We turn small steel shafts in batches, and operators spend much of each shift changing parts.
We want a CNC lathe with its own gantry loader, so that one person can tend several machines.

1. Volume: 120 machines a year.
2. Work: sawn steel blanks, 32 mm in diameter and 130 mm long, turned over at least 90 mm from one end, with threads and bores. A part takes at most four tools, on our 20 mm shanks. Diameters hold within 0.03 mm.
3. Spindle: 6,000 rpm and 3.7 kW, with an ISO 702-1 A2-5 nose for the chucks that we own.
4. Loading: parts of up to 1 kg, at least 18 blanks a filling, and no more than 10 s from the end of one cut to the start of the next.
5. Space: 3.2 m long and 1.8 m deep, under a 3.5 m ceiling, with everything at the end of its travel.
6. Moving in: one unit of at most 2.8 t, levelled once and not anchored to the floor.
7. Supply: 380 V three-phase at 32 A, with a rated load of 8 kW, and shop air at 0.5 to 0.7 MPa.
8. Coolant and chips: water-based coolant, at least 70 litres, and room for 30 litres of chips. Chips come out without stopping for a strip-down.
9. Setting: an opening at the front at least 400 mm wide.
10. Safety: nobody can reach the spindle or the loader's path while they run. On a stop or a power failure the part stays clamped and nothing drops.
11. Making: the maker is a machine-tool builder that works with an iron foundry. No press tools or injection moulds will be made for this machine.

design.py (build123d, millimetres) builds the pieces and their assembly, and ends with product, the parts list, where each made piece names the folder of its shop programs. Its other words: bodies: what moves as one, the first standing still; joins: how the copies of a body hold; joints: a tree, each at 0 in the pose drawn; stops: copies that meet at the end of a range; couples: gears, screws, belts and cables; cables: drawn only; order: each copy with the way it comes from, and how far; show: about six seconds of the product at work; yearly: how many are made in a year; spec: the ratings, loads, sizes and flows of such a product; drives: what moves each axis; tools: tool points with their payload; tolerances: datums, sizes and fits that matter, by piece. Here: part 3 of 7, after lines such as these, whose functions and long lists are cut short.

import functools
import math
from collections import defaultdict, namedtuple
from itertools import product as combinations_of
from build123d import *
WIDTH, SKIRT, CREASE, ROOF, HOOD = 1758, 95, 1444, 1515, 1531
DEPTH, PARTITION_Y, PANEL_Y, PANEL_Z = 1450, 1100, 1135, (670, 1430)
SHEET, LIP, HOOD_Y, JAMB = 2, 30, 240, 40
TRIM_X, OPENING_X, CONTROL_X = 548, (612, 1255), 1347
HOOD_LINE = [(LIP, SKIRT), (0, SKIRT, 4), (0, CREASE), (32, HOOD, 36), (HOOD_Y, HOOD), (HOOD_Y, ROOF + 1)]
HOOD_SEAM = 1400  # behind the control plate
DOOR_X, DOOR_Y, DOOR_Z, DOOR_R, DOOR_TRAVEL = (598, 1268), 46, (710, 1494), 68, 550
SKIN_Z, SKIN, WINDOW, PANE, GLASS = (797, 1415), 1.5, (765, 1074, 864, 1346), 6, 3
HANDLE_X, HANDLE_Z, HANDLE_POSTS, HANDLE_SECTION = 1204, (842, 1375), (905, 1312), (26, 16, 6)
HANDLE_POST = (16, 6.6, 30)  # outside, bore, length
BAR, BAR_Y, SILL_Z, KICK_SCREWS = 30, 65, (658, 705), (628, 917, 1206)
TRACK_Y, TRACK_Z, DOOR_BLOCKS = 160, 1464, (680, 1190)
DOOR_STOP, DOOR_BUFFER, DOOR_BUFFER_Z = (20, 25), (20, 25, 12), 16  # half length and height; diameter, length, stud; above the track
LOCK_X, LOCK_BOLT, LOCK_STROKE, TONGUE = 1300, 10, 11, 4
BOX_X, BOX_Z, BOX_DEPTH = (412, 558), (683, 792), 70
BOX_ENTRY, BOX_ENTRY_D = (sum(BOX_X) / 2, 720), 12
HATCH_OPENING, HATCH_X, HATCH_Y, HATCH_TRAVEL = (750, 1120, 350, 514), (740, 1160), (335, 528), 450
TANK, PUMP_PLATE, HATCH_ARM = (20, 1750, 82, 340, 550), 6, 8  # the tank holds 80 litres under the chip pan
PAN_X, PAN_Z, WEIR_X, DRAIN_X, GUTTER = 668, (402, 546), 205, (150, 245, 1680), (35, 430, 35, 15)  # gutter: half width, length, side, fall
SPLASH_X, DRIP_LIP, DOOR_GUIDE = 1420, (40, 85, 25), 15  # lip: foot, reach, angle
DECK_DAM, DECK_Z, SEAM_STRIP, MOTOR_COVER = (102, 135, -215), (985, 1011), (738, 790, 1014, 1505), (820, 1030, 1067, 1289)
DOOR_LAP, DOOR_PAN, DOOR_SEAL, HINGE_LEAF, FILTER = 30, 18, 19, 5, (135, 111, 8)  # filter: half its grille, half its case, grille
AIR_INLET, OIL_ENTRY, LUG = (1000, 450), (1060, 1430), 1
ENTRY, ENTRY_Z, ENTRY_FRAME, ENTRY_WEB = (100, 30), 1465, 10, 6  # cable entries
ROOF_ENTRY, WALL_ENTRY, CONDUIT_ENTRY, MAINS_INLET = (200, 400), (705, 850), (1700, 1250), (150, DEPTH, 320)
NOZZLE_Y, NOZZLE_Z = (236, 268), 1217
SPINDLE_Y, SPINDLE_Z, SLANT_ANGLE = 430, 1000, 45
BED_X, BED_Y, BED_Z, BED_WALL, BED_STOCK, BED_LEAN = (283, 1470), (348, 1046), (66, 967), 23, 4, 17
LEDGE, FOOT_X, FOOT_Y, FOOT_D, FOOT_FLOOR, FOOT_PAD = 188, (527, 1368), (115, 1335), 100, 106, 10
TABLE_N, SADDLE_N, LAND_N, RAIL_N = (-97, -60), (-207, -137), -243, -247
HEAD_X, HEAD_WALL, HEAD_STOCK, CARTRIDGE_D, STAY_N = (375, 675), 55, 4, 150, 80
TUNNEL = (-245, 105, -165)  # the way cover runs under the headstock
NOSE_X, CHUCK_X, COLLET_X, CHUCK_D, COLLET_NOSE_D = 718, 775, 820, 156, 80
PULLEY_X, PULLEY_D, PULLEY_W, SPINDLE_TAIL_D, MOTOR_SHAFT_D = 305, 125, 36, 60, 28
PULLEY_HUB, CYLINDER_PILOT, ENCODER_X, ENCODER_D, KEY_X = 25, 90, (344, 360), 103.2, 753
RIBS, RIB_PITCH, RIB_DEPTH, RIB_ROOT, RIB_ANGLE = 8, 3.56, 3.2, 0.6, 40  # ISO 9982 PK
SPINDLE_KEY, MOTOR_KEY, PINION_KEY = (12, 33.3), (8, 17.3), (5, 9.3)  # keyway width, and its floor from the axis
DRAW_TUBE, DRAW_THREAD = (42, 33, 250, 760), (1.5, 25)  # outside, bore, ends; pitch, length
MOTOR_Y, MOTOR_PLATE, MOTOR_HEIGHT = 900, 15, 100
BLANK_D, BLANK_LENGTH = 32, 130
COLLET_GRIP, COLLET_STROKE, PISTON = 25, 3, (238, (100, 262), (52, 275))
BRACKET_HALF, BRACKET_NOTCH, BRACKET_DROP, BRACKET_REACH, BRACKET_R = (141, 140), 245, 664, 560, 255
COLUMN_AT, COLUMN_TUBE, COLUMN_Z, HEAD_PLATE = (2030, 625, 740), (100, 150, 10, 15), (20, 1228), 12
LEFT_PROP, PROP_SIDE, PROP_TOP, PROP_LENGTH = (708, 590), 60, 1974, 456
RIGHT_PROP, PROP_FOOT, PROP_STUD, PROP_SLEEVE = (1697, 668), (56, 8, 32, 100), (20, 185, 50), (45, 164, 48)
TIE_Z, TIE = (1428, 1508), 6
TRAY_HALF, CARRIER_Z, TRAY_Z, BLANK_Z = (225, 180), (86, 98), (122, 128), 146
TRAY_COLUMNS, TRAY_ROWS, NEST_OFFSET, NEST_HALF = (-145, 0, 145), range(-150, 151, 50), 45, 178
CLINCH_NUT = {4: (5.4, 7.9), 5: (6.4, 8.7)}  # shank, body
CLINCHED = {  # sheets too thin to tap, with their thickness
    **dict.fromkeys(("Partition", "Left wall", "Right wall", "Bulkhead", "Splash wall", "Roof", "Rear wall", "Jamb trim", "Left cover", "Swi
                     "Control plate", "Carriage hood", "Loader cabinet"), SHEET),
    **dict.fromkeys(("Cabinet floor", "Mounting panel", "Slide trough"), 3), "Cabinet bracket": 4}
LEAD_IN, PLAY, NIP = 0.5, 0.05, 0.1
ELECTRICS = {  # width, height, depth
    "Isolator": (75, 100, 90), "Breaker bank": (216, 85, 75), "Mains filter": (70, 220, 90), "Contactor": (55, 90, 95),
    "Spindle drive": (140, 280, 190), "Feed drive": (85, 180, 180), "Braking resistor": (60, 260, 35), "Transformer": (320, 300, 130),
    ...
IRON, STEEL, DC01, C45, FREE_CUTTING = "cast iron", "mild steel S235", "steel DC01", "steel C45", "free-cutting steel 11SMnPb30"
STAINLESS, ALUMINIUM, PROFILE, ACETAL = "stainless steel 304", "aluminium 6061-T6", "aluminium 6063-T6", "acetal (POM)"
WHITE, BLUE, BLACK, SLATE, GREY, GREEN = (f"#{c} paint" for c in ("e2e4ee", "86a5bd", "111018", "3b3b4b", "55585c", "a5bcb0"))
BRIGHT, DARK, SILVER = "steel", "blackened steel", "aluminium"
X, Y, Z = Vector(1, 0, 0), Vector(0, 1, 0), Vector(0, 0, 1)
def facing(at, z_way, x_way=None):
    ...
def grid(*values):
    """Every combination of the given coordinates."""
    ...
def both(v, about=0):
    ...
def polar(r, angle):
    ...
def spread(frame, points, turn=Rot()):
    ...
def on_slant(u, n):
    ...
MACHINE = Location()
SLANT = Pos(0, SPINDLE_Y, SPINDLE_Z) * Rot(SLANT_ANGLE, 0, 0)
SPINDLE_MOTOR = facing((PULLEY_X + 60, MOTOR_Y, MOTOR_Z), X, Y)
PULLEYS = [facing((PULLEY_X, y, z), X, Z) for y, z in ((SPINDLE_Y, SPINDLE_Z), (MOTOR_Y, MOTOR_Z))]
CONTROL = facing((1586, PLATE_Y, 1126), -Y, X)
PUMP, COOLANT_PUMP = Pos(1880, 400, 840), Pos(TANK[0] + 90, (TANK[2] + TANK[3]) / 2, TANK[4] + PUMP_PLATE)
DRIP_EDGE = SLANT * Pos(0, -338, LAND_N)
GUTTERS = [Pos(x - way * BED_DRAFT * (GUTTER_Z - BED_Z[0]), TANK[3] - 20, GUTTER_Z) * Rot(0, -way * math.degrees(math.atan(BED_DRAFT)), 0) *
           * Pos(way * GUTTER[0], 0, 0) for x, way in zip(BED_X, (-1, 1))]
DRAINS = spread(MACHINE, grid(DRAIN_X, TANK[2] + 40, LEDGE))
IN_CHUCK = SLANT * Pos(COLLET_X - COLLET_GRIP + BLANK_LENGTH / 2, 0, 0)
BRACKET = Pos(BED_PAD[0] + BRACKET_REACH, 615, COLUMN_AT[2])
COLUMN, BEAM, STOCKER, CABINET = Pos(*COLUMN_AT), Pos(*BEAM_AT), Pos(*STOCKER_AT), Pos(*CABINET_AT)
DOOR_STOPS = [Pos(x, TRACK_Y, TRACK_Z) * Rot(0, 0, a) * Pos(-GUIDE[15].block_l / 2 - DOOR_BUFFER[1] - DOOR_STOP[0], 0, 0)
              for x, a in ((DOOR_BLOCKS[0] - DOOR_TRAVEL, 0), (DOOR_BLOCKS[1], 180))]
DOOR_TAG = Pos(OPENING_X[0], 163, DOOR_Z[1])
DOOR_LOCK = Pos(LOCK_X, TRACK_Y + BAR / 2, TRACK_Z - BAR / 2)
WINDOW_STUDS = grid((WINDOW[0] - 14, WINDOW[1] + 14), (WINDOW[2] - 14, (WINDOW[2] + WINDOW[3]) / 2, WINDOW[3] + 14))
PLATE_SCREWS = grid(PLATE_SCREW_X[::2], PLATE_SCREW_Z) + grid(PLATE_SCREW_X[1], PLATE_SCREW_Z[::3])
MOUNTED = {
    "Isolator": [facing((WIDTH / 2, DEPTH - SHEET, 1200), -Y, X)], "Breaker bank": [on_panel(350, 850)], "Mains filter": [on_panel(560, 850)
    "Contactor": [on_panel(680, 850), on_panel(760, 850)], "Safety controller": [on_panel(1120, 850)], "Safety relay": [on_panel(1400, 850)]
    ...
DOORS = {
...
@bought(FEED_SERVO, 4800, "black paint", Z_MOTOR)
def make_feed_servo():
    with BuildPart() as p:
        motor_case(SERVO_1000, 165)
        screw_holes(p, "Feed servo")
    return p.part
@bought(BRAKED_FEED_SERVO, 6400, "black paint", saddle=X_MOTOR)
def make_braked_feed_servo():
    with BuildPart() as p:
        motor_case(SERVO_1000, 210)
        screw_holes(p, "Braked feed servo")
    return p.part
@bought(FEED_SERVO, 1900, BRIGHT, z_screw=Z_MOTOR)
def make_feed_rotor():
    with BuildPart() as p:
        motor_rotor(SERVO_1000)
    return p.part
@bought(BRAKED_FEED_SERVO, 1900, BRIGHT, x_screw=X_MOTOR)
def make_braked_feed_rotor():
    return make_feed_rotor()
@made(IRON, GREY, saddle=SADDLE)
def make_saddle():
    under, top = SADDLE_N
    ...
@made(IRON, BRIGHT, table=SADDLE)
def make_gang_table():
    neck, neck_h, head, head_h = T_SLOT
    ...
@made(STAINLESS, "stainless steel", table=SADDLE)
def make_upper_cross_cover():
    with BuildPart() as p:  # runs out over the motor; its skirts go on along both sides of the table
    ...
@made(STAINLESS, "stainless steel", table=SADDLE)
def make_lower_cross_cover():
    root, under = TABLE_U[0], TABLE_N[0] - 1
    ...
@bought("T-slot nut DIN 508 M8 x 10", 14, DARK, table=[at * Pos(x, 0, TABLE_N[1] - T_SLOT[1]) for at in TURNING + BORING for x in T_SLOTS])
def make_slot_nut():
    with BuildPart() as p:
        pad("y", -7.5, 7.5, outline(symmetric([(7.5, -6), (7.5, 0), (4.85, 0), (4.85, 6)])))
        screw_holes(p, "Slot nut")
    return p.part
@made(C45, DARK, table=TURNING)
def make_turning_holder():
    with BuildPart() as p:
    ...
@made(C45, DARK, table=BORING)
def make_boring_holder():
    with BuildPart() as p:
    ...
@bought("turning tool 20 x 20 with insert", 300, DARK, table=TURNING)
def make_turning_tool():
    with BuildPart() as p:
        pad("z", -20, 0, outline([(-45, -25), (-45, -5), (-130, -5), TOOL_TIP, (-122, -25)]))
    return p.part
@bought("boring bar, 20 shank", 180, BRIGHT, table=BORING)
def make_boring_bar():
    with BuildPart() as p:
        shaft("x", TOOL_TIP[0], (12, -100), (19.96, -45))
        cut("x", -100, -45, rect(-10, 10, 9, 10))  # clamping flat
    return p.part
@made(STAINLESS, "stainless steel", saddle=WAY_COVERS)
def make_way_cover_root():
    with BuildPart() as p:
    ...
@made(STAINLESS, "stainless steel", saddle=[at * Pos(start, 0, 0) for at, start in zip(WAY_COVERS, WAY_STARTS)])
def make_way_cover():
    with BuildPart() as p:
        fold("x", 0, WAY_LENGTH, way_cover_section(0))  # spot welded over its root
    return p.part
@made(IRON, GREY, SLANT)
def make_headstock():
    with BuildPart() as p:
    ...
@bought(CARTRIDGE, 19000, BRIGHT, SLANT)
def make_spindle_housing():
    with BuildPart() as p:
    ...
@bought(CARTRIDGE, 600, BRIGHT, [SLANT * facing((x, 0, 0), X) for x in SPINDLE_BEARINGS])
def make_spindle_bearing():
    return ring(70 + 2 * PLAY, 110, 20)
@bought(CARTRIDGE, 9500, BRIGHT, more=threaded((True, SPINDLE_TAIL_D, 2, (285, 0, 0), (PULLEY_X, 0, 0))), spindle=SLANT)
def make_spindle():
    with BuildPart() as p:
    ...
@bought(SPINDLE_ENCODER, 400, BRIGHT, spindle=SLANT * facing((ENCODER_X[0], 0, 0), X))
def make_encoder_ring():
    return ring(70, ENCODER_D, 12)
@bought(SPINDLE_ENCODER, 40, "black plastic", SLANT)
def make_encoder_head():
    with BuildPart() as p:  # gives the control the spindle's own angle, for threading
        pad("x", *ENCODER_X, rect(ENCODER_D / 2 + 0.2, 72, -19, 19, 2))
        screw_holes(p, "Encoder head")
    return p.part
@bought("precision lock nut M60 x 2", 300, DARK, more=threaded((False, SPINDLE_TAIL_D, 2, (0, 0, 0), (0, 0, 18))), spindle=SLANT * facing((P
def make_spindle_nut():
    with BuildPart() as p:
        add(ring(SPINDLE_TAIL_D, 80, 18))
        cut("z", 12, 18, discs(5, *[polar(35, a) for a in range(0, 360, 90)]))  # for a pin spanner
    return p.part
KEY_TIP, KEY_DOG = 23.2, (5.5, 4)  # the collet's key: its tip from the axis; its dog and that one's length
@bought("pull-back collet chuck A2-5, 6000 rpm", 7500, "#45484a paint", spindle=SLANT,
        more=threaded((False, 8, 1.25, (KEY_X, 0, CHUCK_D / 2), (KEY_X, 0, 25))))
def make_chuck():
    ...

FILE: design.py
@bought("set screw with dog point ISO 4028, M8 x 50", 16, DARK, spindle=SLANT * Pos(KEY_X, 0, KEY_TIP), more=threaded((True, 8, 1.25, (0, 0, 50), (0, 0, KEY_DOG[1]))))
def make_collet_key():
    with BuildPart() as p:  # backed out, it lets the collet be screwed on and off the draw tube
        shaft("z", 0, KEY_DOG, (8, 50))
        cut("z", 46, 50, hexagon(4))
    return p.part


DRAW_ENDS = [((DRAW_TUBE[2], 0, 0), (DRAW_TUBE[2] + DRAW_THREAD[1], 0, 0)), ((DRAW_TUBE[3], 0, 0), (DRAW_TUBE[3] - DRAW_THREAD[1], 0, 0))]


COLLET_THREAD = (740, 772)


@bought("spring collet 32, slit clamp sleeve", 600, BRIGHT, more=threaded((False, DRAW_TUBE[0], DRAW_THREAD[0], *grid(COLLET_THREAD, 0, 0))), draw=SLANT)
def make_collet():
    tail, floor = COLLET_THREAD
    with BuildPart() as p:
        spin("x", [(21, tail), (25 - PLAY, tail), (25 - PLAY, COLLET_X - 25), (31 - PLAY, COLLET_X), (BLANK_D / 2, COLLET_X), (BLANK_D / 2, floor), (21, floor)])
        cut("x", 775, COLLET_X, *[slots(24, 1.5, a, polar(24, a)) for a in (30, 150, 270)])
        cut("x", tail, 760, rect(*both(KEY_DOG[0] / 2 + PLAY), 23, 26))
    return p.part


@bought("collet work stop M42 x 1.5", 160, BRIGHT, draw=SLANT * Pos(COLLET_THREAD[1], 0, 0), more=threaded((True, DRAW_TUBE[0], DRAW_THREAD[0], (-10, 0, 0), (0, 0, 0))))
def make_work_stop():
    with BuildPart() as p:  # the loader pushes each blank against it, with its drive's force held low, before the collet shuts
        shaft("x", -10, (DRAW_TUBE[0], 0), (20, COLLET_X - COLLET_GRIP - COLLET_THREAD[1]))
        cut("x", -10, -2, hexagon(10))
    return p.part


@made(C45, BRIGHT, more=threaded(*[(True, DRAW_TUBE[0], DRAW_THREAD[0], *end) for end in DRAW_ENDS]), draw=SLANT)
def make_draw_tube():
    d, inside, start, end = DRAW_TUBE
    with BuildPart() as p:
        spin("x", [(inside / 2, start), (d / 2 - 1, start), (d / 2, start + 1), (d / 2, end - 1), (d / 2 - 1, end), (inside / 2, end)])
    return p.part


CHUCK_CYLINDER = "hollow rotary hydraulic chuck cylinder, 33 bore, 6000 rpm, with lock valves, and oil distributor with drain port"


@bought(CHUCK_CYLINDER, 1800, GREY, SLANT)
def make_oil_distributor():
    with BuildPart() as p:
        shaft("x", 160 + PLAY, (100, 225 - PLAY), bore=60 + 2 * PLAY)
        pad("z", 45, STAY_N, rect(165, 220, -20, 20))
        screw_holes(p, "Oil distributor")
    return p.part


@made(STEEL, BLACK, SLANT)
def make_torque_stay():
    with BuildPart() as p:
        fold("y", -25, 25, [(168, STAY_N), (HEAD_X[0], STAY_N), (HEAD_X[0], STAY_N + 34)], 4)
        screw_holes(p, "Torque stay")
    return p.part


@bought(CHUCK_CYLINDER, 5100, BRIGHT, spindle=SLANT)
def make_chuck_cylinder():
    face = PULLEY_X - PULLEY_HUB
    with BuildPart() as p:  # its spigot centres it in the pulley's hub
        shaft("x", 150, (80, 160), (60, 225), (135, face), (CYLINDER_PILOT - 0.02, face + 4))
        bore("x", 150, (DRAW_TUBE[1], PISTON[0]), *[(d + 2 * PLAY, end + COLLET_STROKE) for d, end in PISTON[1:]], (46, face + 4))
        screw_holes(p, "Chuck cylinder")
    return p.part


@bought(CHUCK_CYLINDER, 1400, BRIGHT, draw=SLANT, more=threaded((False, DRAW_TUBE[0], DRAW_THREAD[0], (PISTON[2][1], 0, 0), (DRAW_TUBE[2] - 4, 0, 0))))
def make_chuck_piston():
    with BuildPart() as p:  # with the collet shut on the blank, 2 of its stroke are left
        shaft("x", PISTON[0] + 2, *PISTON[1:], bore=DRAW_TUBE[1])
        bore("x", DRAW_TUBE[2] - 4, (DRAW_TUBE[0], PISTON[2][1]))
    return p.part


RIB_PLACES = [PULLEY_W / 2 + (k - (RIBS - 1) / 2) * RIB_PITCH for k in range(RIBS)]


def ribbed_pulley(bore_d, key):
    r, mouth = PULLEY_D / 2, RIB_ROOT / 2 + RIB_DEPTH * math.tan(math.radians(RIB_ANGLE / 2))
    grooves = [at for z in RIB_PLACES for at in ((r, z - mouth), (r - RIB_DEPTH, z - RIB_ROOT / 2), (r - RIB_DEPTH, z + RIB_ROOT / 2), (r, z + mouth))]
    with BuildPart() as p:
        spin("z", [(0, 0), (r, 0), *grooves, (r, PULLEY_W), (0, PULLEY_W)])
        seat("z", bore_d, PULLEY_W, 0)
        cut("z", 0, PULLEY_W, rect(0, key[1], *both(key[0] / 2)))
    return p.part


@made(C45, DARK, spindle=PULLEYS[0])
def make_spindle_pulley():
    with BuildPart() as p:  # its hub is the chuck cylinder's adaptor: face, recess and bore run true to 0.01
        add(ribbed_pulley(SPINDLE_TAIL_D, SPINDLE_KEY))
        shaft("z", -PULLEY_HUB, (PULLEY_D, 0))
        seat("z", CYLINDER_PILOT, -PULLEY_HUB, 0)
        screw_holes(p, "Spindle pulley")
    return p.part


@made(C45, DARK, spindle_rotor=PULLEYS[1])
def make_motor_pulley():
    return ribbed_pulley(MOTOR_SHAFT_D, MOTOR_KEY)


@made(STEEL, DARK, spindle_rotor=PULLEYS[1])
def make_end_washer():
    with BuildPart() as p:
        pad("z", -4, 0, discs(45))
        screw_holes(p, "End washer")
    return p.part


def belt(span, d, thickness, start, end):
    with BuildPart() as p:
        pad("z", start, end, slots(span + d + 2 * thickness, d + 2 * thickness, 0, (span / 2, 0)))
        cut("z", start, end, slots(span + d, d, 0, (span / 2, 0)))
    return p.part


BELT_RUN = PULLEYS[1].position - PULLEYS[0].position


@bought("multi-rib belt 8PK 1350", 220, "black rubber", facing(PULLEYS[0].position, X, BELT_RUN), {"material": "rubber"})
def make_spindle_belt():
    return belt(BELT_RUN.length, PULLEY_D, 3, *both(RIBS * RIB_PITCH / 2, PULLEY_W / 2))  # without its ribs


MAIN_MOTOR = "servo spindle motor 3.7 kW, 380 V, 24 N m, 6000 rpm, with encoder"


@bought(MAIN_MOTOR, 30000, GREY, SPINDLE_MOTOR)
def make_spindle_motor():
    with BuildPart() as p:
        motor_case(SPINDLE_3700, 300)
        pad("z", 35, 265, rect(-120, 120, -MOTOR_HEIGHT, 12 - MOTOR_HEIGHT))
        screw_holes(p, "Spindle motor")
    return p.part


@bought(MAIN_MOTOR, 11000, BRIGHT, spindle_rotor=SPINDLE_MOTOR)
def make_spindle_motor_rotor():
    with BuildPart() as p:
        motor_rotor(SPINDLE_3700)
        pad("z", PULLEY_W - 60, -6, discs(36))
        pad("z", -56, -27, rect(*both(MOTOR_KEY[0] / 2 - 0.02), 10, 17))
        screw_holes(p, "Spindle motor rotor")
    return p.part


@made(STEEL, BLACK, Pos(0, MOTOR_Y, BED_Z[1]))
def make_motor_plate():
    with BuildPart() as p:
        pad("z", 0, MOTOR_PLATE, rect(352, 674, -138, 138, 8))
        cut("z", 0, MOTOR_PLATE, slots(28, 11, 90, *[(at.position.X, at.position.Y - MOTOR_Y) for at in SCREWS["motor plate"].places]))  # to tension the belt
        screw_holes(p, "Motor plate")
    return p.part


@bought("sawn steel blank 32 x 130", 820, BRIGHT, more={"prop": True, "material": C45},
        draw=IN_CHUCK, tray=spread(STOCKER, grid(TRAY_COLUMNS, TRAY_ROWS, BLANK_Z)))
def make_blank():
    with BuildPart() as p:
        pad("x", *both(BLANK_LENGTH / 2), discs(BLANK_D))
        chamfer(p.edges().filter_by(GeomType.CIRCLE), 1)
    return p.part


# ======== Coolant
TANK_MIDDLE, TANK_HALF = Pos((TANK[0] + TANK[1]) / 2, (TANK[2] + TANK[3]) / 2, LEDGE), ((TANK[1] - TANK[0]) / 2, (TANK[3] - TANK[2]) / 2)


def half_frame(a, b, start, end):
    """Two of these, one turned half round, close a rectangle."""
    fold("z", start, end, [(SHEET - a, -b), (a, -b), (a, b)])


@made(STEEL, GREY, TANK_MIDDLE)
def make_tank_floor():
    with BuildPart() as p:
        pad("z", 0, 3, square(*TANK_HALF, 4))
        cut("z", 0, 3, discs(16.2, *[tuple(at.position - TANK_MIDDLE.position)[:2] for at in DRAINS]))
    return p.part


@made(DC01, GREY, [TANK_MIDDLE, TANK_MIDDLE * Rot(0, 0, 180)])
def make_tank_wall():
    with BuildPart() as p:
        half_frame(*TANK_HALF, 3, TANK[4] - LEDGE)
        cut("x", TANK_HALF[0] - 6, TANK_HALF[0], rect(*both(TANK_HALF[1]), PAN_Z[0] - SHEET - LEDGE, TANK[4] - LEDGE))  # the chip pan slides out over the end
    return p.part


@made(DC01, GREY, [Pos(x, TANK_MIDDLE.position.Y, 0) for x in (WEIR_X, PAN_X)])
def make_tank_screen():
    with BuildPart() as p:  # fines settle in front of these on the way to the pump; the second one is the chip pan's stop
        pad("x", -SKIN, 0, rect(*both(TANK_HALF[1] - SHEET), LEDGE + 3, PAN_Z[1]))
        cut("x", -SKIN, 0, slots(90, SKIN, 90, *grid(range(-108, 109, 8), 330)))
    return p.part


PAN_HALF = ((WIDTH - PAN_X) / 2, TANK_HALF[1] - 2 * SHEET)
PAN_MIDDLE = Pos(PAN_X + PAN_HALF[0], TANK_MIDDLE.position.Y, PAN_Z[0])


@made(DC01, GREY, [PAN_MIDDLE * Rot(0, 0, a) * Pos(0, TANK_HALF[1] - SHEET, 0) for a in (0, 180)])
def make_pan_runner():
    with BuildPart() as p:
        fold("x", *both(PAN_HALF[0] - 16), [(-20, 0), (0, 0), (0, -20)])
    return p.part

@made(STAINLESS, "stainless steel", chip_pan=PAN_MIDDLE)
def make_chip_pan():
    (a, b), deep = PAN_HALF, PAN_Z[1] - PAN_Z[0]
    with BuildPart() as p:  # holds 38 litres of chips, drains through its floor, and is pulled out through the right wall
        pan("z", 0, (-a, a, -b, b), [deep] * 4)
        cut("z", 0, SHEET, slots(80, SHEET, 0, *grid(range(-470, 440, 100), range(-90, 91, 30))))
        cut("x", a - SHEET, a, slots(100, 26, 0, (0, deep - 32)))
    return p.part


@bought("drain cock M16 x 1 with sealing washer", 70, "brass", DRAINS, threaded((True, 16, 1, (0, 0, 0), (0, 0, 10))))
def make_drain_cock():
    with BuildPart() as p:
        shaft("z", -50, (13, -32), (16, 10))
        pad("z", -32, 0, hexagon(22))
        pad("y", -24, 0, rect(-14, 14, -19, -13))
        cut("z", -50, 10, discs(9))
    return p.part


@made(STAINLESS, "stainless steel", DRIP_EDGE)
def make_drip_lip():
    foot, reach, angle = DRIP_LIP
    with BuildPart() as p:  # leads the slant's run-off into the chip pan
        fold("x", BED_X[0] + 13, BED_X[1] - 13, [(foot, 0), (0, 0), polar(reach, 180 - angle)])
        cut("x", HEAD_X[0] - 2, HEAD_X[1] + 2, Rot(0, 0, -angle) * rect(-10, foot, -foot, foot))
        screw_holes(p, "Drip lip")
    return p.part


@made(STAINLESS, "stainless steel", GUTTERS)
def make_end_gutter():
    half, length, side, _ = GUTTER
    with BuildPart() as p:  # takes what runs out of the screw's trough, the rail seats and the deck's dam back to the tank; bedded in sealant
        fold("y", 0, length, symmetric([(half, side), (half, 0)]))
        screw_holes(p, "End gutter")
    return p.part


@made(DC01, GREEN, MACHINE)
def make_rear_deck():
    dam, spout, crest = DECK_DAM
    with BuildPart() as p:  # closes the work room behind the bed; its dam keeps the run-off out from under the way cover; its ends are bedded in sealant
        fold("x", HEAD_X[1] + SHEET, BED_X[1], [on_slant(dam, crest), on_slant(dam, LAND_N), on_slant(200, LAND_N), *grid(PARTITION_Y, DECK_Z)])
        cut("x", SPLASH_X, BED_X[1], outline([on_slant(u, n) for u, n in ((spout, 0), (spout, -600), (600, -600), (600, 0))]))
        screw_holes(p, "Rear deck")
    return p.part


@made(STEEL, GREY, COOLANT_PUMP)
def make_pump_plate():
    with BuildPart() as p:
        pad("z", -PUMP_PLATE, 0, square(90, TANK_HALF[1], 4))
        cut("z", -PUMP_PLATE, 0, discs(112))
        screw_holes(p, "Pump plate")
    return p.part


@bought("immersion coolant pump 380 V 750 W, with inlet strainer", 14000, GREY, COOLANT_PUMP)
def make_coolant_pump():
    with BuildPart() as p:
        shaft("z", -340, (108, -280), (60, 0), (170, 10), (80, 50), (125, 220), (110, 240))
        pad("x", 0, 75, discs(24, (0, 30)))
        screw_holes(p, "Coolant pump")
    return p.part


@bought("coolant manifold, two 1/4 outlets", 350, "black plastic", Pos(HEAD_X[1] + SHEET, sum(NOZZLE_Y) / 2, NOZZLE_Z),
        threaded(*[(False, 12, 1.5, (106, y, 0), (94, y, 0)) for y in both(16)]))
def make_coolant_manifold():
    with BuildPart() as p:
        pad("x", 0, 92, square(40, 11, 2))
        pad("x", 92, 106, discs(18, *grid(both(16), 0)))
        cut("x", 94, 106, discs(12, *grid(both(16), 0)))
        cut("x", 30, 94, discs(7, *grid(both(16), 0)))
        cut("x", 30, 40, slots(40, 8, 0, (0, 0)))
        shaft("x", -28, (14, -22), (13, 0))  # hose tail
        cut("x", -28, 30, discs(7))
        screw_holes(p, "Coolant manifold")
    return p.part


HOSE = "jointed coolant hose 1/4 with valve and nozzle"
HOSE_ROOTS = spread(MACHINE, grid(HEAD_X[1] + SHEET + 132, NOZZLE_Y, NOZZLE_Z))
HOSE_LINK = 14
SHORT_HOSE = (0, 8, 14, 14, 14, 12, 8, 2, -6, -20, -42, -66, -84, -88, -88, -88, -88, -86)  # the slope of each link; both are parked, and are aimed by hand
LONG_HOSE = (2, 10, 14, 14, 14, 14, 14, 16, 18, 18, 14, 2, -20, -48, -72, -80, -78, -76)


def hose_joints(slopes):
    points = [Vector(0, 0, 0)]
    for a in slopes:
        points.append(points[-1] + X.rotate(Axis.Y, -a) * HOSE_LINK)
    return points


def jointed_hose(slopes):
    points = hose_joints(slopes)
    with BuildPart() as p:
        for k, (a, b) in enumerate(zip(points, points[1:])):
            spin((b - a).normalized(), [(0, -2 if k else 0), (6.5, -2 if k else 0), (8.5, 3, 5), (4.5, HOSE_LINK), (0, HOSE_LINK)], a)  # solid
    return p.part


@bought(HOSE, 12, "#f0561e plastic", HOSE_ROOTS, threaded((True, 12, 1.5, (-26, 0, 0), (-35, 0, 0))))
def make_hose_valve():
    with BuildPart() as p:
        shaft("x", -35, (12, -26), (22, -4), (14, 0))
        pad("z", 0, 19, rect(-25, -5, -3, 3))
    return p.part


@bought(HOSE, 30, "#1d3f9a plastic", HOSE_ROOTS[0])
def make_short_hose():
    return jointed_hose(SHORT_HOSE)


@bought(HOSE, 30, "#1d3f9a plastic", HOSE_ROOTS[1])
def make_long_hose():
    return jointed_hose(LONG_HOSE)


@bought(HOSE, 4, "#f0561e plastic", [root * Pos(hose_joints(s)[-1]) * Rot(0, -s[-1], 0) for root, s in zip(HOSE_ROOTS, (SHORT_HOSE, LONG_HOSE))])
def make_nozzle():
    with BuildPart() as p:
        spin("x", [(2, 0), (7, 0), (8, 6), (5.5, 16), (3.5, 36), (2, 36)])
    return p.part


# ======== Enclosure
INSIDE_X = (SHEET, WIDTH - SHEET)
UNDER_HEAD = {"Control unit": 8, "Pump bracket": 4, "Hatch guide": 10, "Hatch cylinder": 4, "Tie": TIE, "Prop stud": PROP_FOOT[1], "Prop angle": 4, "Mains inlet": 4,
              "Guard floor": 3, "Lid strip": 2 * SHEET, "Rear panel": 2 * SHEET, **dict.fromkeys(ELECTRICS, 3), **dict.fromkeys(ENTRIES, ENTRY_FRAME), **dict.fromkeys(FILTERS, FILTER[2])}
CLINCH_PLACES = {d: [(s.into, at * Pos(0, 0, -UNDER_HEAD.get(s.through[0], SHEET) - CLINCHED[s.into]) * Rot(180, 0, 0))
                     for s in SCREWS.values() if s.into in CLINCHED and s.d == d for at in s.places] for d in CLINCH_NUT}


def clinch_nut(d):
    with BuildPart() as p:
        shaft("z", -0.9, *zip(CLINCH_NUT[d], (0, 2)), bore=d)
    return p.part


@bought("CLINCH M4", 0, "zinc steel", [at for _, at in CLINCH_PLACES[4]])
def make_clinch_nut_4():
    return clinch_nut(4)


@bought("CLINCH M5", 0, "zinc steel", [at for sheet, at in CLINCH_PLACES[5] if sheet != "Carriage hood"],
        carriage=[at for sheet, at in CLINCH_PLACES[5] if sheet == "Carriage hood"])
def make_clinch_nut_5():
    return clinch_nut(5)


@bought("oval rubber grommet 100 x 30 for 2 mm sheet", 12, "black rubber", more={"material": "rubber"},
        places=[facing((*ROOF_ENTRY, ROOF), -Z, X), facing((WIDTH, *WALL_ENTRY), -X, Z), facing((HEAD_X[1], *OIL_ENTRY), X, Z)])
def make_grommet():
    length, width = ENTRY
    with BuildPart() as p:
        pad("z", 0, SHEET, slots(length, width, 0, (0, 0)))
        for start in (-2, SHEET):
            pad("z", start, start + 2, slots(length + 3, width + 3, 0, (0, 0)))
        cut("z", -2, SHEET + 2, slots(length - 6, width - 6, 0, (0, 0)))
    return p.part


def lanes(name):
    """Where each cable lies along its entry."""
    found, edge = {}, -entry_half(name)[0]
    for lane, d in ENTRIES[name].cables.items():
        found[lane] = edge + ENTRY_WEB + d / 2
        edge += ENTRY_WEB + d
    return found


def entry_frame(name):
    a, b = entry_half(name)
    with BuildPart() as p:
        pad("z", 0, ENTRY_FRAME, square(a + 22, b + 10, 6))
        cut("z", 0, ENTRY_FRAME, *[discs(ENTRIES[name].cables[lane], (x, 0)) for lane, x in lanes(name).items()])
        screw_holes(p, name)
    return p.part

def entry_openings(wall):
    for name, entry in ENTRIES.items():
        if entry.wall == wall:
            with BuildSketch(Plane(COPIES[wall][0][1].inverse() * entry.at)) as sketch:
                add(square(*entry_half(name), 4))
            extrude(sketch.sketch, -CLINCHED[wall], mode=Mode.SUBTRACT)


def sealed_entry(name, grams):
    return bought(f"split cable entry frame IP66 with cord grips, {len(ENTRIES[name].cables)} ways", grams, "black plastic", ENTRIES[name].at)


@sealed_entry("Left entry", 115)
def make_left_entry():
    return entry_frame("Left entry")


@sealed_entry("Middle entry", 40)
def make_middle_entry():
    return entry_frame("Middle entry")


@sealed_entry("Right entry", 85)
def make_right_entry():
    return entry_frame("Right entry")


def filter_grille(name, fan=0):
    outer, inner, face = FILTER
    with BuildPart() as p:
        pad("z", 0, face, square(outer, outer, 6))
        pad("z", -25, 0, square(inner, inner, 20))
        cut("z", 2, face, slots(2 * inner, 10, 0, *grid(0, range(-100, 101, 20))))
        if fan:
            pad("z", -fan, -25, discs(200))
        screw_holes(p, name)
    return p.part


def filter_opening(name):
    at = FILTERS[name][1].position
    return rect(*both(FILTER[1] + 0.5, at.Y), *both(FILTER[1] + 0.5, at.Z), 20)


@bought("cabinet filter fan IP54, 220 V 40 W, 230 m3/h", 1900, "#c9cbc8 plastic", FILTERS["Filter fan"][1])
def make_filter_fan():
    return filter_grille("Filter fan", fan=100)


@bought("cabinet outlet filter IP54", 500, "#c9cbc8 plastic", FILTERS["Outlet filter"][1])
def make_outlet_filter():
    return filter_grille("Outlet filter")


@bought("snap-in conduit gland 50", 45, "black rubber", Pos(*CONDUIT_ENTRY, ROOF), {"material": "rubber"})
def make_conduit_gland():
    with BuildPart() as p:
        shaft("z", -6, (51.5, -SHEET), (50, 0), (62, 6), (56, 26), bore=44)
    return p.part


def on_hosts(spots):
    """Each copy rides with the piece that it earths."""
    moving = {"Carriage plate": "carriage", **{name: door.body for name, door in DOORS.items()}}
    return {"places": [at for host, at in spots.items() if host not in moving], **{moving[host]: at for host, at in spots.items() if host in moving}}


@bought("STUD M5x12", 0, WHITE, **on_hosts(EARTH_STUDS))
def make_earth_stud():
    return ring(0, 5, 12)


@bought("ring terminal M5 for 6 mm2 earth wire", 3, "zinc steel", more={"material": "copper"}, **on_hosts(EARTH_LUGS))
def make_earth_lug():
    with BuildPart() as p:
        pad("z", 0, LUG, slots(22, 10, 0, (6, 0)))
        shaft("x", 9, (6, 20), at=(0, 0, 3.5))
        cut("z", 0, LUG, discs(5.3))
    return p.part


@bought("ISO7040 M5", 0, "zinc steel", **on_hosts({sheet: EARTH_LUGS[sheet] * Pos(0, 0, LUG) for sheet in EARTH_STUDS}))
def make_earth_nut():
    with BuildPart() as p:
        add(hex_nut(5, 8, 4.7))
        shaft("z", 4.7, (7, 6.2), bore=5)
    return p.part


def earth_hole(sheet):
    stud = Plane(COPIES[sheet][0][1].inverse() * EARTH_STUDS[sheet])
    bore(stud.z_dir, 0, (5, SHEET), at=stud.origin)


def service_opening(name):
    wall, at, half_w, half_h = {**DOORS, **PANELS}[name][-4:]
    return rect(*both(half_w - DOOR_LAP, at.position.X if wall == "Rear wall" else at.position.Y), *both(half_h - DOOR_LAP, at.position.Z), 20)


def cross_bar(name):
    with BuildPart() as p:
        pad("x", *INSIDE_X, square(BAR / 2, BAR / 2))
        screw_holes(p, name)
    return p.part


@made(STEEL, BLACK, Pos(0, BAR_Y, LEDGE + BAR / 2))
def make_base_bar():
    return cross_bar("Base bar")


@made(STEEL, BLACK, Pos(0, BAR_Y, SILL_Z[1] - SHEET - BAR / 2))
def make_sill_bar():
    return cross_bar("Sill bar")


@made(STEEL, BLACK, Pos(0, TRACK_Y, TRACK_Z - BAR / 2))
def make_door_track():
    return cross_bar("Door track")


def side_wall(x, way):
    back, top = DEPTH - SHEET, ROOF - SHEET
    front = sheet_faces(HOOD_LINE, SHEET)[1][1:-1]
    pad("x", x, x + way * SHEET, outline([*front, (HOOD_Y - SHEET, top - 4), (back - 4, top - 4), (back - 4, SKIRT + SHEET)]))
    fold("y", HOOD_Y + 4, back - 4, [(x, top - 10), (x, top), (x + way * LIP, top)])
    fold("z", SKIRT + SHEET, top - 4, [(x, back - 10), (x, back), (x + way * LIP, back)])


def jamb_flange(x, way):
    fold("z", SKIRT + 12, CREASE - 8, [(x - way * 10, 0), (x, 0), (x, JAMB)])


def jamb_relief(x, way):
    cut("y", 0, SHEET, rect(x - way * 4, x, SKIRT + 9, CREASE - 5))


def vents(columns, rows):
    return slots(90, 8, 0, *grid(columns, rows))


@made(DC01, WHITE, MACHINE)
def make_left_wall():
    with BuildPart() as p:
        side_wall(0, 1)
        cut("x", 0, SHEET, service_opening("Service panel"), filter_opening("Filter fan"), discs(16, AIR_INLET))
        earth_hole("Left wall")
        screw_holes(p, "Left wall")
    return p.part


def swing_door(name, *openings):
    _, _, _, a, b = DOORS[name]
    with BuildPart() as p:
        pan("z", DOOR_PAN, (-a, a, -b, b), [0] * 4)
        cut("z", DOOR_PAN - SHEET, DOOR_PAN, discs(16, (DOOR_LAP + 20 - a, 0)), *openings)
        earth_hole(name)
    return p.part


def hung(*names):
    return {DOORS[name].body: DOORS[name].at for name in names}


def lift_off_panel(name, *openings):
    _, _, a, b = PANELS[name]
    with BuildPart() as p:
        pad("z", 0, SHEET, square(a, b, 4))
        if openings:
            cut("z", 0, SHEET, *openings)
        earth_hole(name)
        screw_holes(p, name)
    return p.part


@made(DC01, WHITE, PANELS["Service panel"].at)
def make_service_panel():
    return lift_off_panel("Service panel", vents((25, 145), range(-250, -120, 24)))  # to the belt, chuck cylinder, coolant pump, lubricator and air unit


@made(STEEL, WHITE, PANEL_TONGUE)
def make_panel_tongue():
    with BuildPart() as p:  # welded on, so that it can't be unscrewed from outside
        fold("y", -10, 10, [(-28, 0), (0, 0), (0, -32)], TONGUE)
        cut("x", -TONGUE, 0, discs(LOCK_BOLT + 2, (0, -22)))
    return p.part


@made(DC01, WHITE, PANELS["Rear panel"].at)
def make_rear_panel():
    return lift_off_panel("Rear panel")


@bought("self-adhesive flat gasket 30 x 2, EPDM rubber", 250, "black rubber", PANELS["Rear panel"].at, {"material": "rubber"})
def make_panel_gasket():
    _, _, a, b = PANELS["Rear panel"]
    with BuildPart() as p:
        pad("z", -SHEET, 0, square(a, b, 4))
        cut("z", -SHEET, 0, square(a - DOOR_LAP, b - DOOR_LAP, 20))
        screw_holes(p, "Panel gasket")
    return p.part


@made(DC01, WHITE, **hung("Side door"))
def make_side_door():
    return swing_door("Side door", vents((-55, 55), [z * way for z in range(180, 380, 24) for way in (1, -1)]))  # to the oil tank, whose cooler breathes through it


@made(DC01, WHITE, **hung("Rear door"))
def make_rear_door():
    return swing_door("Rear door")


@bought("self-adhesive hollow door seal 12 x 19, EPDM rubber", 250, "black rubber", more={"material": "rubber"}, **hung("Rear door"))
def make_door_seal():
    _, _, _, a, b = DOORS["Rear door"]
    free = both(DOOR_SEAL / 2, (DOOR_PAN - SHEET) / 2)
    with BuildPart() as p:  # drawn at its free height: the latched door squeezes it by 16%
        pad("z", *free, square(a - 14, b - 14, 24))
        cut("z", *free, square(a - 26, b - 26, 12))
    return p.part


DOOR_HINGE, DOOR_LATCH = "steel cabinet hinge 60, 180 degrees, with weld-on wing", "quarter-turn cam latch M16 x 1, for a square key, with detent"


@bought(DOOR_HINGE, 110, WHITE, sum(HINGES.values(), []), {"material": STEEL})
def make_hinge():
    x, z = HINGE_AXIS
    with BuildPart() as p:  # the open door lands on its leaf
        pad("z", 0, HINGE_LEAF, rect(2, 30, -30, 30))
        for way in (1, -1):
            pad("y", 15.2 * way, 30 * way, discs(12, HINGE_AXIS), rect(*both(6, x), 0, z))
        pad("y", -30, 30, discs(6, HINGE_AXIS))
        screw_holes(p, "Hinge")
    return p.part


@bought(DOOR_HINGE, 30, WHITE, more={"material": STEEL}, **{door.body: HINGES[name] for name, door in DOORS.items()})
def make_hinge_wing():
    with BuildPart() as p:
        pad("y", -15, 15, discs(12, HINGE_AXIS), rect(0, HINGE_AXIS[0], 6, DOOR_PAN - 2 * SHEET))
        cut("y", -15, 15, discs(6 + 2 * PLAY, HINGE_AXIS))
    return p.part


@bought(DOOR_LATCH, 25, "chrome", more=threaded((True, 16, 1, (0, 0, DOOR_PAN), (0, 0, 4))), **LATCHES)
def make_latch():
    with BuildPart() as p:
        shaft("z", PLAY - SHEET, (14, 4), (16, DOOR_PAN), (22, DOOR_PAN + 4))
        bore("z", -SHEET, (8 + 2 * PLAY, DOOR_PAN - PLAY), (14 + 2 * PLAY, DOOR_PAN + 4))
    return p.part


@bought(DOOR_LATCH, 10, "zinc steel", **{body + "_cam": at for body, at in LATCHES.items()})
def make_latch_spindle():
    with BuildPart() as p:
        shaft("z", -SHEET, (8, DOOR_PAN), (14, DOOR_PAN + 1))
        pad("z", DOOR_PAN, DOOR_PAN + 4, square(3.5, 3.5))
        pad("z", 0.5 - SHEET - 3, -SHEET, square(2.8, 2.8))
        screw_holes(p, "Latch spindle")
    return p.part


@bought("ramped cam 34 for a quarter-turn latch", 10, "zinc steel", **{body + "_cam": at for body, at in LATCHES.items()})
def make_latch_cam():
    with BuildPart() as p:  # its ramps draw the door onto the seal
        pad("z", -SHEET - 3, -SHEET, slots(42, 16, 0, (-13, 0)))
        pad("x", -40, 10, outline(symmetric([(9, -SHEET - 3), (2, -SHEET)])), mode=Mode.INTERSECT)
        cut("z", -SHEET - 3, -SHEET, square(2.8 + PLAY, 2.8 + PLAY))
    return p.part


@bought("bulkhead air coupling, M16 x 1, for 8 tube", 45, "brass", Pos(0, *AIR_INLET), threaded((True, 16, 1, (0, 0, 0), (14, 0, 0))))
def make_air_coupling():
    with BuildPart() as p:
        shaft("x", -28, (11, -8), (16, 14), (14, 24))
        pad("x", -8, 0, hexagon(19))
        cut("x", -28, 24, discs(6))
    return p.part


@made(DC01, WHITE, MACHINE)
def make_right_wall():
    with BuildPart() as p:
        side_wall(WIDTH, -1)
        cut("x", WIDTH - SHEET, WIDTH, rect(*both(BRACKET_HALF[1] + 4, BRACKET.position.Y), 0, COLUMN_AT[2] - BRACKET_NOTCH + 4, 12))
        cut("x", WIDTH - SHEET, WIDTH, slots(*ENTRY, 90, WALL_ENTRY), service_opening("Side door"), filter_opening("Outlet filter"),
            rect(TANK[2] + SHEET, TANK[3] - SHEET, PAN_Z[0] - SHEET, PAN_Z[1] + SHEET, 2))
        earth_hole("Right wall")
        screw_holes(p, "Right wall")
    return p.part


@made(DC01, WHITE, MACHINE)
def make_left_cover():
    with BuildPart() as p:
        fold("x", 0, TRIM_X, HOOD_LINE)
        jamb_relief(TRIM_X, 1)
        jamb_flange(TRIM_X, 1)
        cut("y", 0, SHEET, discs(BOX_ENTRY_D, BOX_ENTRY))
        screw_holes(p, "Left cover")
    return p.part


@made(DC01, BLUE, MACHINE)
def make_jamb_trim():
    with BuildPart() as p:
        fold("x", TRIM_X, OPENING_X[0], HOOD_LINE)
        for x, way in ((TRIM_X, -1), (OPENING_X[0], 1)):
            jamb_relief(x, way)
            jamb_flange(x, way)
        screw_holes(p, "Jamb trim")
    return p.part


STANDOFF_D = 7.1
CONTROL_CUTOUT = (*both(118, CONTROL.position.X), *both(243, CONTROL.position.Z), 4)


@made(DC01, WHITE, MACHINE)
def make_right_cover():
    with BuildPart() as p:
        fold("x", OPENING_X[1], WIDTH, [*HOOD_LINE[:2], (0, ROOF, DOOR_R), (HOOD_Y, ROOF)])
        cut("y", 0, HOOD_Y, rect(CONTROL_X, WIDTH, HOOD_SEAM, ROOF))
        jamb_relief(OPENING_X[1], -1)
        jamb_flange(OPENING_X[1], -1)
        cut("y", 0, SHEET, rect(*CONTROL_CUTOUT), discs(STANDOFF_D, *PLATE_SCREWS))
    return p.part


@made(DC01, WHITE, MACHINE)
def make_control_hood():
    with BuildPart() as p:
        fold("x", CONTROL_X, WIDTH, [(0, HOOD_SEAM), *HOOD_LINE[2:]])
        cut("y", 0, SHEET, discs(STANDOFF_D, *PLATE_SCREWS))
    return p.part


@made(DC01, WHITE, MACHINE)
def make_hood_cheek():
    with BuildPart() as p:
        pad("x", CONTROL_X, CONTROL_X + SHEET, outline([(SHEET, CREASE - 20), *sheet_faces(HOOD_LINE, SHEET)[1][2:-1], (HOOD_Y - SHEET, ROOF - 25), (70, ROOF - 25)]))
    return p.part


@made(DC01, WHITE, MACHINE)
def make_roof():
    back = DEPTH - SHEET
    with BuildPart() as p:
        pad("z", ROOF - SHEET, ROOF, rect(0, WIDTH, HOOD_Y + 4, back - 4))
        fold("x", LIP + 2, WIDTH - LIP - 2, [(HOOD_Y, ROOF - 20), (HOOD_Y, ROOF), (back, ROOF), (back, ROOF - LIP)])
        cut("z", ROOF - SHEET, ROOF, rect(*HATCH_OPENING, 10), discs(50, CONDUIT_ENTRY), slots(*ENTRY, 0, ROOF_ENTRY))
        earth_hole("Roof")
        screw_holes(p, "Roof")
    return p.part


@made(DC01, GREEN, MACHINE)
def make_partition():
    top = ROOF - SHEET
    with BuildPart() as p:  # its flanges and its foot are bedded in sealant, so that the switchgear stays dry
        pan("y", PARTITION_Y, (*INSIDE_X, LEDGE + 3, top - 4), (PARTITION_Y + LIP, PARTITION_Y + LIP, None, None))
        fold("x", LIP + 1, WIDTH - LIP - 1, [(PARTITION_Y, top - 10), (PARTITION_Y, top), (PARTITION_Y + LIP, top)])
        entry_openings("Partition")
        earth_hole("Partition")
        screw_holes(p, "Partition")
    return p.part


@made(DC01, GREEN, MACHINE)
def make_seam_strip():
    with BuildPart() as p:
        pad("y", PARTITION_Y - SHEET, PARTITION_Y, rect(*SEAM_STRIP, 2))
        screw_holes(p, "Seam strip")
    return p.part


def work_room_wall(x, front, *below):
    """A wall across the bed, with a tunnel for the way cover, a notch for the door's track and a flange under the roof."""
    top, (u0, u1, n), clear, eaves = ROOF - SHEET, TUNNEL, LAND_N + 5, DOOR_Z[1] - 6
    lower = [on_slant(*at) for at in ((-325, clear), (u0, clear), (u0, n), (u1, n), (u1, clear), (198, clear))]
    notch = [(TRACK_Y + y, z) for y, z in ((46, eaves), (46, TRACK_Z - BAR - 3), (-20, TRACK_Z - BAR - 3), (-20, eaves))]
    pad("x", x, x + SHEET, outline([(below[-1][0], lower[0][1]), *lower, (PARTITION_Y - 1, lower[-1][1]), (PARTITION_Y - 1, top - 4), (HOOD_Y + 6, top - 4),
                                    (HOOD_Y + 6, eaves), *notch, (front, eaves, 48), *below]))
    fold("y", LEFT_PROP[1] - 40, PARTITION_Y - 1, [(x, top - 10), (x, top), (x + LIP, top)])


@made(DC01, GREEN, MACHINE)
def make_bulkhead():
    x = HEAD_X[1]
    with BuildPart() as p:  # it carries the left prop
        work_room_wall(x, DOOR_Y + 22, (DOOR_Y + 22, 790), (90, 760))
        cut("x", x, x + SHEET, rect(*[edge + 34 * (-1) ** k for k, edge in enumerate(MOTOR_COVER)], 12))
        cut("x", x, x + SHEET, discs(200, (SPINDLE_Y, SPINDLE_Z)), discs(20, (sum(NOZZLE_Y) / 2, NOZZLE_Z)), slots(*ENTRY, 90, OIL_ENTRY))
        screw_holes(p, "Bulkhead")
    return p.part

@made(DC01, WHITE, MACHINE)
def make_motor_cover():
    with BuildPart() as p:  # over the opening to the spindle motor's sockets
        pad("x", HEAD_X[1] + SHEET, HEAD_X[1] + 2 * SHEET, rect(*MOTOR_COVER, 6))
        screw_holes(p, "Motor cover")
    return p.part


@made(DC01, GREEN, MACHINE)
def make_splash_wall():
    front, over_bar, (dam, spout, crest) = LIP + 4, SILL_Z[1] - 1, DECK_DAM
    with BuildPart() as p:  # keeps coolant off the control and the saddle's motor
        work_room_wall(SPLASH_X, front, (front, over_bar), (BAR_Y + BAR / 2 + 1, over_bar))
        cut("x", SPLASH_X, SPLASH_X + SHEET, outline([on_slant(u, n) for u, n in ((dam, LAND_N), (spout, LAND_N), (spout, crest), (dam, crest))]))
        fold("y", 800, 1010, [(SPLASH_X, BED_Z[1] + 10), (SPLASH_X, BED_Z[1]), (SPLASH_X + LIP, BED_Z[1])])
        screw_holes(p, "Splash wall")
    return p.part


@made(DC01, GREEN, MACHINE)
def make_front_liner():
    face = DOOR_Y + 8
    with BuildPart() as p:  # laps behind the shut door, and sheds the spray beside it over the sill
        fold("x", OPENING_X[1] - 10, SPLASH_X, [(face, 1420), (face, 790), (94, 745), (94, 680)])
    return p.part


@made(DC01, GREY, MACHINE)
def make_cabinet_floor():
    with BuildPart() as p:
        pan("z", LEDGE, (*INSIDE_X, PANEL_Y, DEPTH - 8), (LEDGE + 34, LEDGE + 34, None, None), 3)
        pad("z", LEDGE, LEDGE + 3, rect(8, WIDTH - 8, PARTITION_Y, PANEL_Y), rect(LIP + 1, WIDTH - LIP - 1, DEPTH - 8, DEPTH - SHEET - 0.5))
        screw_holes(p, "Cabinet floor")
    return p.part


@made("galvanised steel DX51D", "zinc steel", MACHINE)
def make_mounting_panel():
    with BuildPart() as p:
        pan("y", PANEL_Y, (*INSIDE_X, PANEL_Z[0] + 6, PANEL_Z[1] - 6), (PANEL_Y + 34, PANEL_Y + 34, None, None), 3)
        for z, way in zip(PANEL_Z, (1, -1)):
            fold("x", 12, WIDTH - 12, [(PANEL_Y + 3, z + 12 * way), (PANEL_Y + 3, z), (PARTITION_Y + 4, z)], 3)
        screw_holes(p, "Mounting panel")
    return p.part


@made(DC01, WHITE, MACHINE)
def make_rear_wall():
    with BuildPart() as p:
        pad("y", DEPTH - SHEET, DEPTH, rect(0, WIDTH, SKIRT, ROOF, 2))
        cut("y", DEPTH - SHEET, DEPTH, service_opening("Rear panel"), service_opening("Rear door"), discs(56, MAINS_INLET[::2]))
        cut("y", DEPTH - SHEET, DEPTH, discs(42, tuple(MOUNTED["Isolator"][0].position)[::2]))
        earth_hole("Rear wall")
        screw_holes(p, "Rear wall")
    return p.part


@bought("mains inlet plug IEC 60309, 400 V 32 A, five pins", 300, "#b8282a plastic", Pos(*MAINS_INLET))
def make_mains_inlet():
    with BuildPart() as p:
        shaft("y", -30, (54, 0), (63.4, 60))
        pad("y", 0, 4, square(42, 42, 6))
        cut("y", 14, 60, discs(56))
        pad("y", 14, 56, discs(6, *[polar(15, a) for a in range(-90, 270, 72)]))
        screw_holes(p, "Mains inlet")
    return p.part


@made(DC01, BLACK, MACHINE)
def make_apron():
    with BuildPart() as p:
        pad("y", DOOR_Y + SHEET, DOOR_Y + 2 * SHEET, rect(*DOOR_X, LEDGE + 2, SILL_Z[1] - 6, 2))
        screw_holes(p, "Apron")
    return p.part


@made(DC01, BLACK, MACHINE)
def make_kick_plate():
    with BuildPart() as p:
        pad("y", DOOR_Y, DOOR_Y + SHEET, rect(*DOOR_X, SKIRT - 10, LEDGE + 26, 2))
        screw_holes(p, "Kick plate")
    return p.part


@made(STAINLESS, "stainless steel", MACHINE)
def make_sill():
    low, top = SILL_Z
    with BuildPart() as p:
        fold("x", DOOR_X[0], SPLASH_X, [(JAMB + 2, low), (JAMB + 2, top), (84, top), (91, TANK[4] + 4)])  # its rear leg hangs down to the chip pan
        screw_holes(p, "Sill")
    return p.part


@made(ACETAL, "black plastic", Pos(0, BAR_Y, SILL_Z[1] + DOOR_GUIDE / 2))
def make_door_guide():
    with BuildPart() as p:
        pad("x", *DOOR_X, square(BAR / 2, DOOR_GUIDE / 2))
        screw_holes(p, "Door guide")
    return p.part


# ======== Door
def window_openings(start, end, stud_d):
    cut("y", start, end, rect(*WINDOW, 3), discs(stud_d, *WINDOW_STUDS))


def pane_outline():
    return rect(WINDOW[0] - 28, WINDOW[1] + 28, WINDOW[2] - 28, WINDOW[3] + 28, 8)


@made(DC01, BLACK, door=MACHINE)
def make_door():
    with BuildPart() as p:
        fold("x", *DOOR_X, [(DOOR_Y, DOOR_Z[0]), (DOOR_Y, DOOR_Z[1], DOOR_R), (HOOD_Y - 5, DOOR_Z[1])])
        window_openings(DOOR_Y, DOOR_Y + SHEET, 5)
        screw_holes(p, "Door")
    return p.part


@made(DC01, BLACK, door=MACHINE)
def make_door_shoe():
    inside, behind, low = DOOR_Y + SHEET, BAR_Y + BAR / 2 + 1, DOOR_Z[0]
    with BuildPart() as p:  # straddles the guide, and sheds coolant behind it
        fold("x", *DOOR_X, [(inside, low + 68), (inside, low + 36), (behind, low + 22), (behind, low)])
    return p.part


@made(DC01, BLUE, door=MACHINE)
def make_door_skin():
    with BuildPart() as p:  # carries the window's flush studs
        pad("y", DOOR_Y - SKIN, DOOR_Y, rect(*DOOR_X, *SKIN_Z, 2))
        window_openings(DOOR_Y - SKIN, DOOR_Y, 4)
        screw_holes(p, "Door skin")
    return p.part


@made("PC", "clear", door=MACHINE)
def make_window():
    with BuildPart() as p:
        pad("y", DOOR_Y + SHEET, DOOR_Y + SHEET + PANE, pane_outline())
        cut("y", DOOR_Y + SHEET, DOOR_Y + SHEET + PANE, discs(6, *WINDOW_STUDS))
    return p.part


FRAME_Y = DOOR_Y + SHEET + PANE + GLASS


@bought("toughened glass 3, 365 x 538, drilled", 1470, "clear", more={"material": "glass"}, door=MACHINE)
def make_window_glass():
    with BuildPart() as p:  # keeps chips and coolant off the polycarbonate
        pad("y", FRAME_Y - GLASS, FRAME_Y, pane_outline())
        cut("y", FRAME_Y - GLASS, FRAME_Y, discs(6, *WINDOW_STUDS))
    return p.part


@made(DC01, BLACK, door=MACHINE)
def make_window_frame():
    with BuildPart() as p:
        pad("y", FRAME_Y, FRAME_Y + SHEET, pane_outline())
        window_openings(FRAME_Y, FRAME_Y + SHEET, 5)
    return p.part


@bought("STUD M4x20", 0, BLUE, door=[facing((x, DOOR_Y - SKIN, z), Y) for x, z in WINDOW_STUDS])
def make_window_stud():
    return ring(0, 4, 20)


@bought("ISO4032 M4", 0, BRIGHT, door=[facing((x, FRAME_Y + SHEET, z), Y) for x, z in WINDOW_STUDS])
def make_window_nut():
    return hex_nut(4, 7, 3.2)


@made(PROFILE, SILVER, door=Pos(HANDLE_X, DOOR_Y - SKIN - HANDLE_POST[2] - HANDLE_SECTION[1] / 2, 0))
def make_handle():
    w, h, r = HANDLE_SECTION
    with BuildPart() as p:
        pad("z", *HANDLE_Z, square(w / 2, h / 2, r))
        screw_holes(p, "Handle")
    return p.part


@made(ALUMINIUM, SILVER, door=[facing((HANDLE_X, DOOR_Y - SKIN, z), -Y) for z in HANDLE_POSTS])
def make_handle_post():
    return ring(HANDLE_POST[1], HANDLE_POST[0], HANDLE_POST[2])


@made(ALUMINIUM, SILVER, DOOR_STOPS)
def make_door_stop():
    with BuildPart() as p:
        pad("z", 0, DOOR_STOP[1], square(DOOR_STOP[0], BAR / 2, 2))
        screw_holes(p, "Door stop")
    return p.part


@bought("polyurethane buffer 20 x 25, 90 Shore A, M6 stud", 16, "black rubber", SCREWS["door buffers"].places,
        {"material": "rubber", **threaded((True, 6, 1, (0, 0, 0), (0, 0, -DOOR_BUFFER[2])))})
def make_door_buffer():
    with BuildPart() as p:
        shaft("z", -DOOR_BUFFER[2], (6, 0), DOOR_BUFFER[:2])
    return p.part


@bought("coded door interlock switch 24 V, two channels", 90, "#b8b8bc plastic", Pos(OPENING_X[0], 122, HOOD - SHEET))
def make_door_switch():
    with BuildPart() as p:
        pad("y", -22, 22, outline([(-26, 0), (0, 0), (14, -16), (14, -31), (-26, -31)]))
        screw_holes(p, "Door switch")
    return p.part


@bought("coded tag for the door interlock", 20, "#b8b8bc plastic", door=DOOR_TAG)
def make_door_tag():
    with BuildPart() as p:  # 4 behind the switch when the door is shut
        pad("z", 0, 18, square(12, 15, 2))
        screw_holes(p, "Door tag")
    return p.part


GUARD_LOCK = "guard lock 24 V, 1300 N, spring locked, released by a solenoid actuator, with two bolt contacts"


@bought(GUARD_LOCK, 420, "#b8282a plastic", DOOR_LOCK)
def make_door_lock():
    with BuildPart() as p:
        pad("z", -20, 20, outline([(20, 0), (105, 0), (105, 50), (-20, 50), (-20, 12), (20, 12)]))
        bore("y", 12, (LOCK_BOLT + 2 * PLAY, 20), (16 + 2 * PLAY, 32 + LOCK_STROKE))
        screw_holes(p, "Door lock")
    return p.part


@bought(GUARD_LOCK, 30, BRIGHT, lock_bolt=DOOR_LOCK)
def make_lock_bolt():
    with BuildPart() as p:
        shaft("y", 1, (LOCK_BOLT, 20), (16, 32))
    return p.part


@made(STEEL, BLACK, door=DOOR_LOCK)
def make_lock_tongue():
    top = DOOR_Z[1] - SHEET - DOOR_LOCK.position.Z
    with BuildPart() as p:
        fold("x", -100, -38, [(5, 14), (5, top), (29, top)], TONGUE)
        pad("y", 5, 5 + TONGUE, outline([(-100, -14), (12, -14, 6), (12, 14, 6), (-100, 14)]))
        cut("y", 5, 5 + TONGUE, discs(LOCK_BOLT + 2))
    return p.part


# ======== Switch box and control
@made(DC01, WHITE, MACHINE)
def make_switch_box():
    (x0, x1), (z0, z1) = BOX_X, BOX_Z
    with BuildPart() as p:
        fold("x", x0 + 4, x1 - 4, [(-28, z1 - SHEET), (0, z1 - SHEET), (0, z0), (SHEET - BOX_DEPTH, z0), (SHEET - BOX_DEPTH, z0 + 22)])
        cut("y", -SHEET, 0, discs(20, BOX_ENTRY))
        screw_holes(p, "Switch box")
    return p.part


@bought("GLAND M12", 0, "black plastic", facing((BOX_ENTRY[0], 0, BOX_ENTRY[1]), -Y))
def make_box_gland():
    with BuildPart() as p:
        shaft("z", -8, (BOX_ENTRY_D, 5.5), (16.8, 17))
        spin("z", [(0, 17), (8, 17), (6, 22), (0, 22)])
        pad("z", 0, 3.5, hexagon(15))
        cut("z", -8, 22, discs(6.5))
    return p.part


@bought("ISO4035 M12x1.5", 0, BRIGHT, facing((BOX_ENTRY[0], SHEET, BOX_ENTRY[1]), Y))
def make_gland_nut():
    return hex_nut(BOX_ENTRY_D, 18, 6)


CHUCK_BUTTON = (sum(BOX_X) / 2, -46, BOX_Z[1])
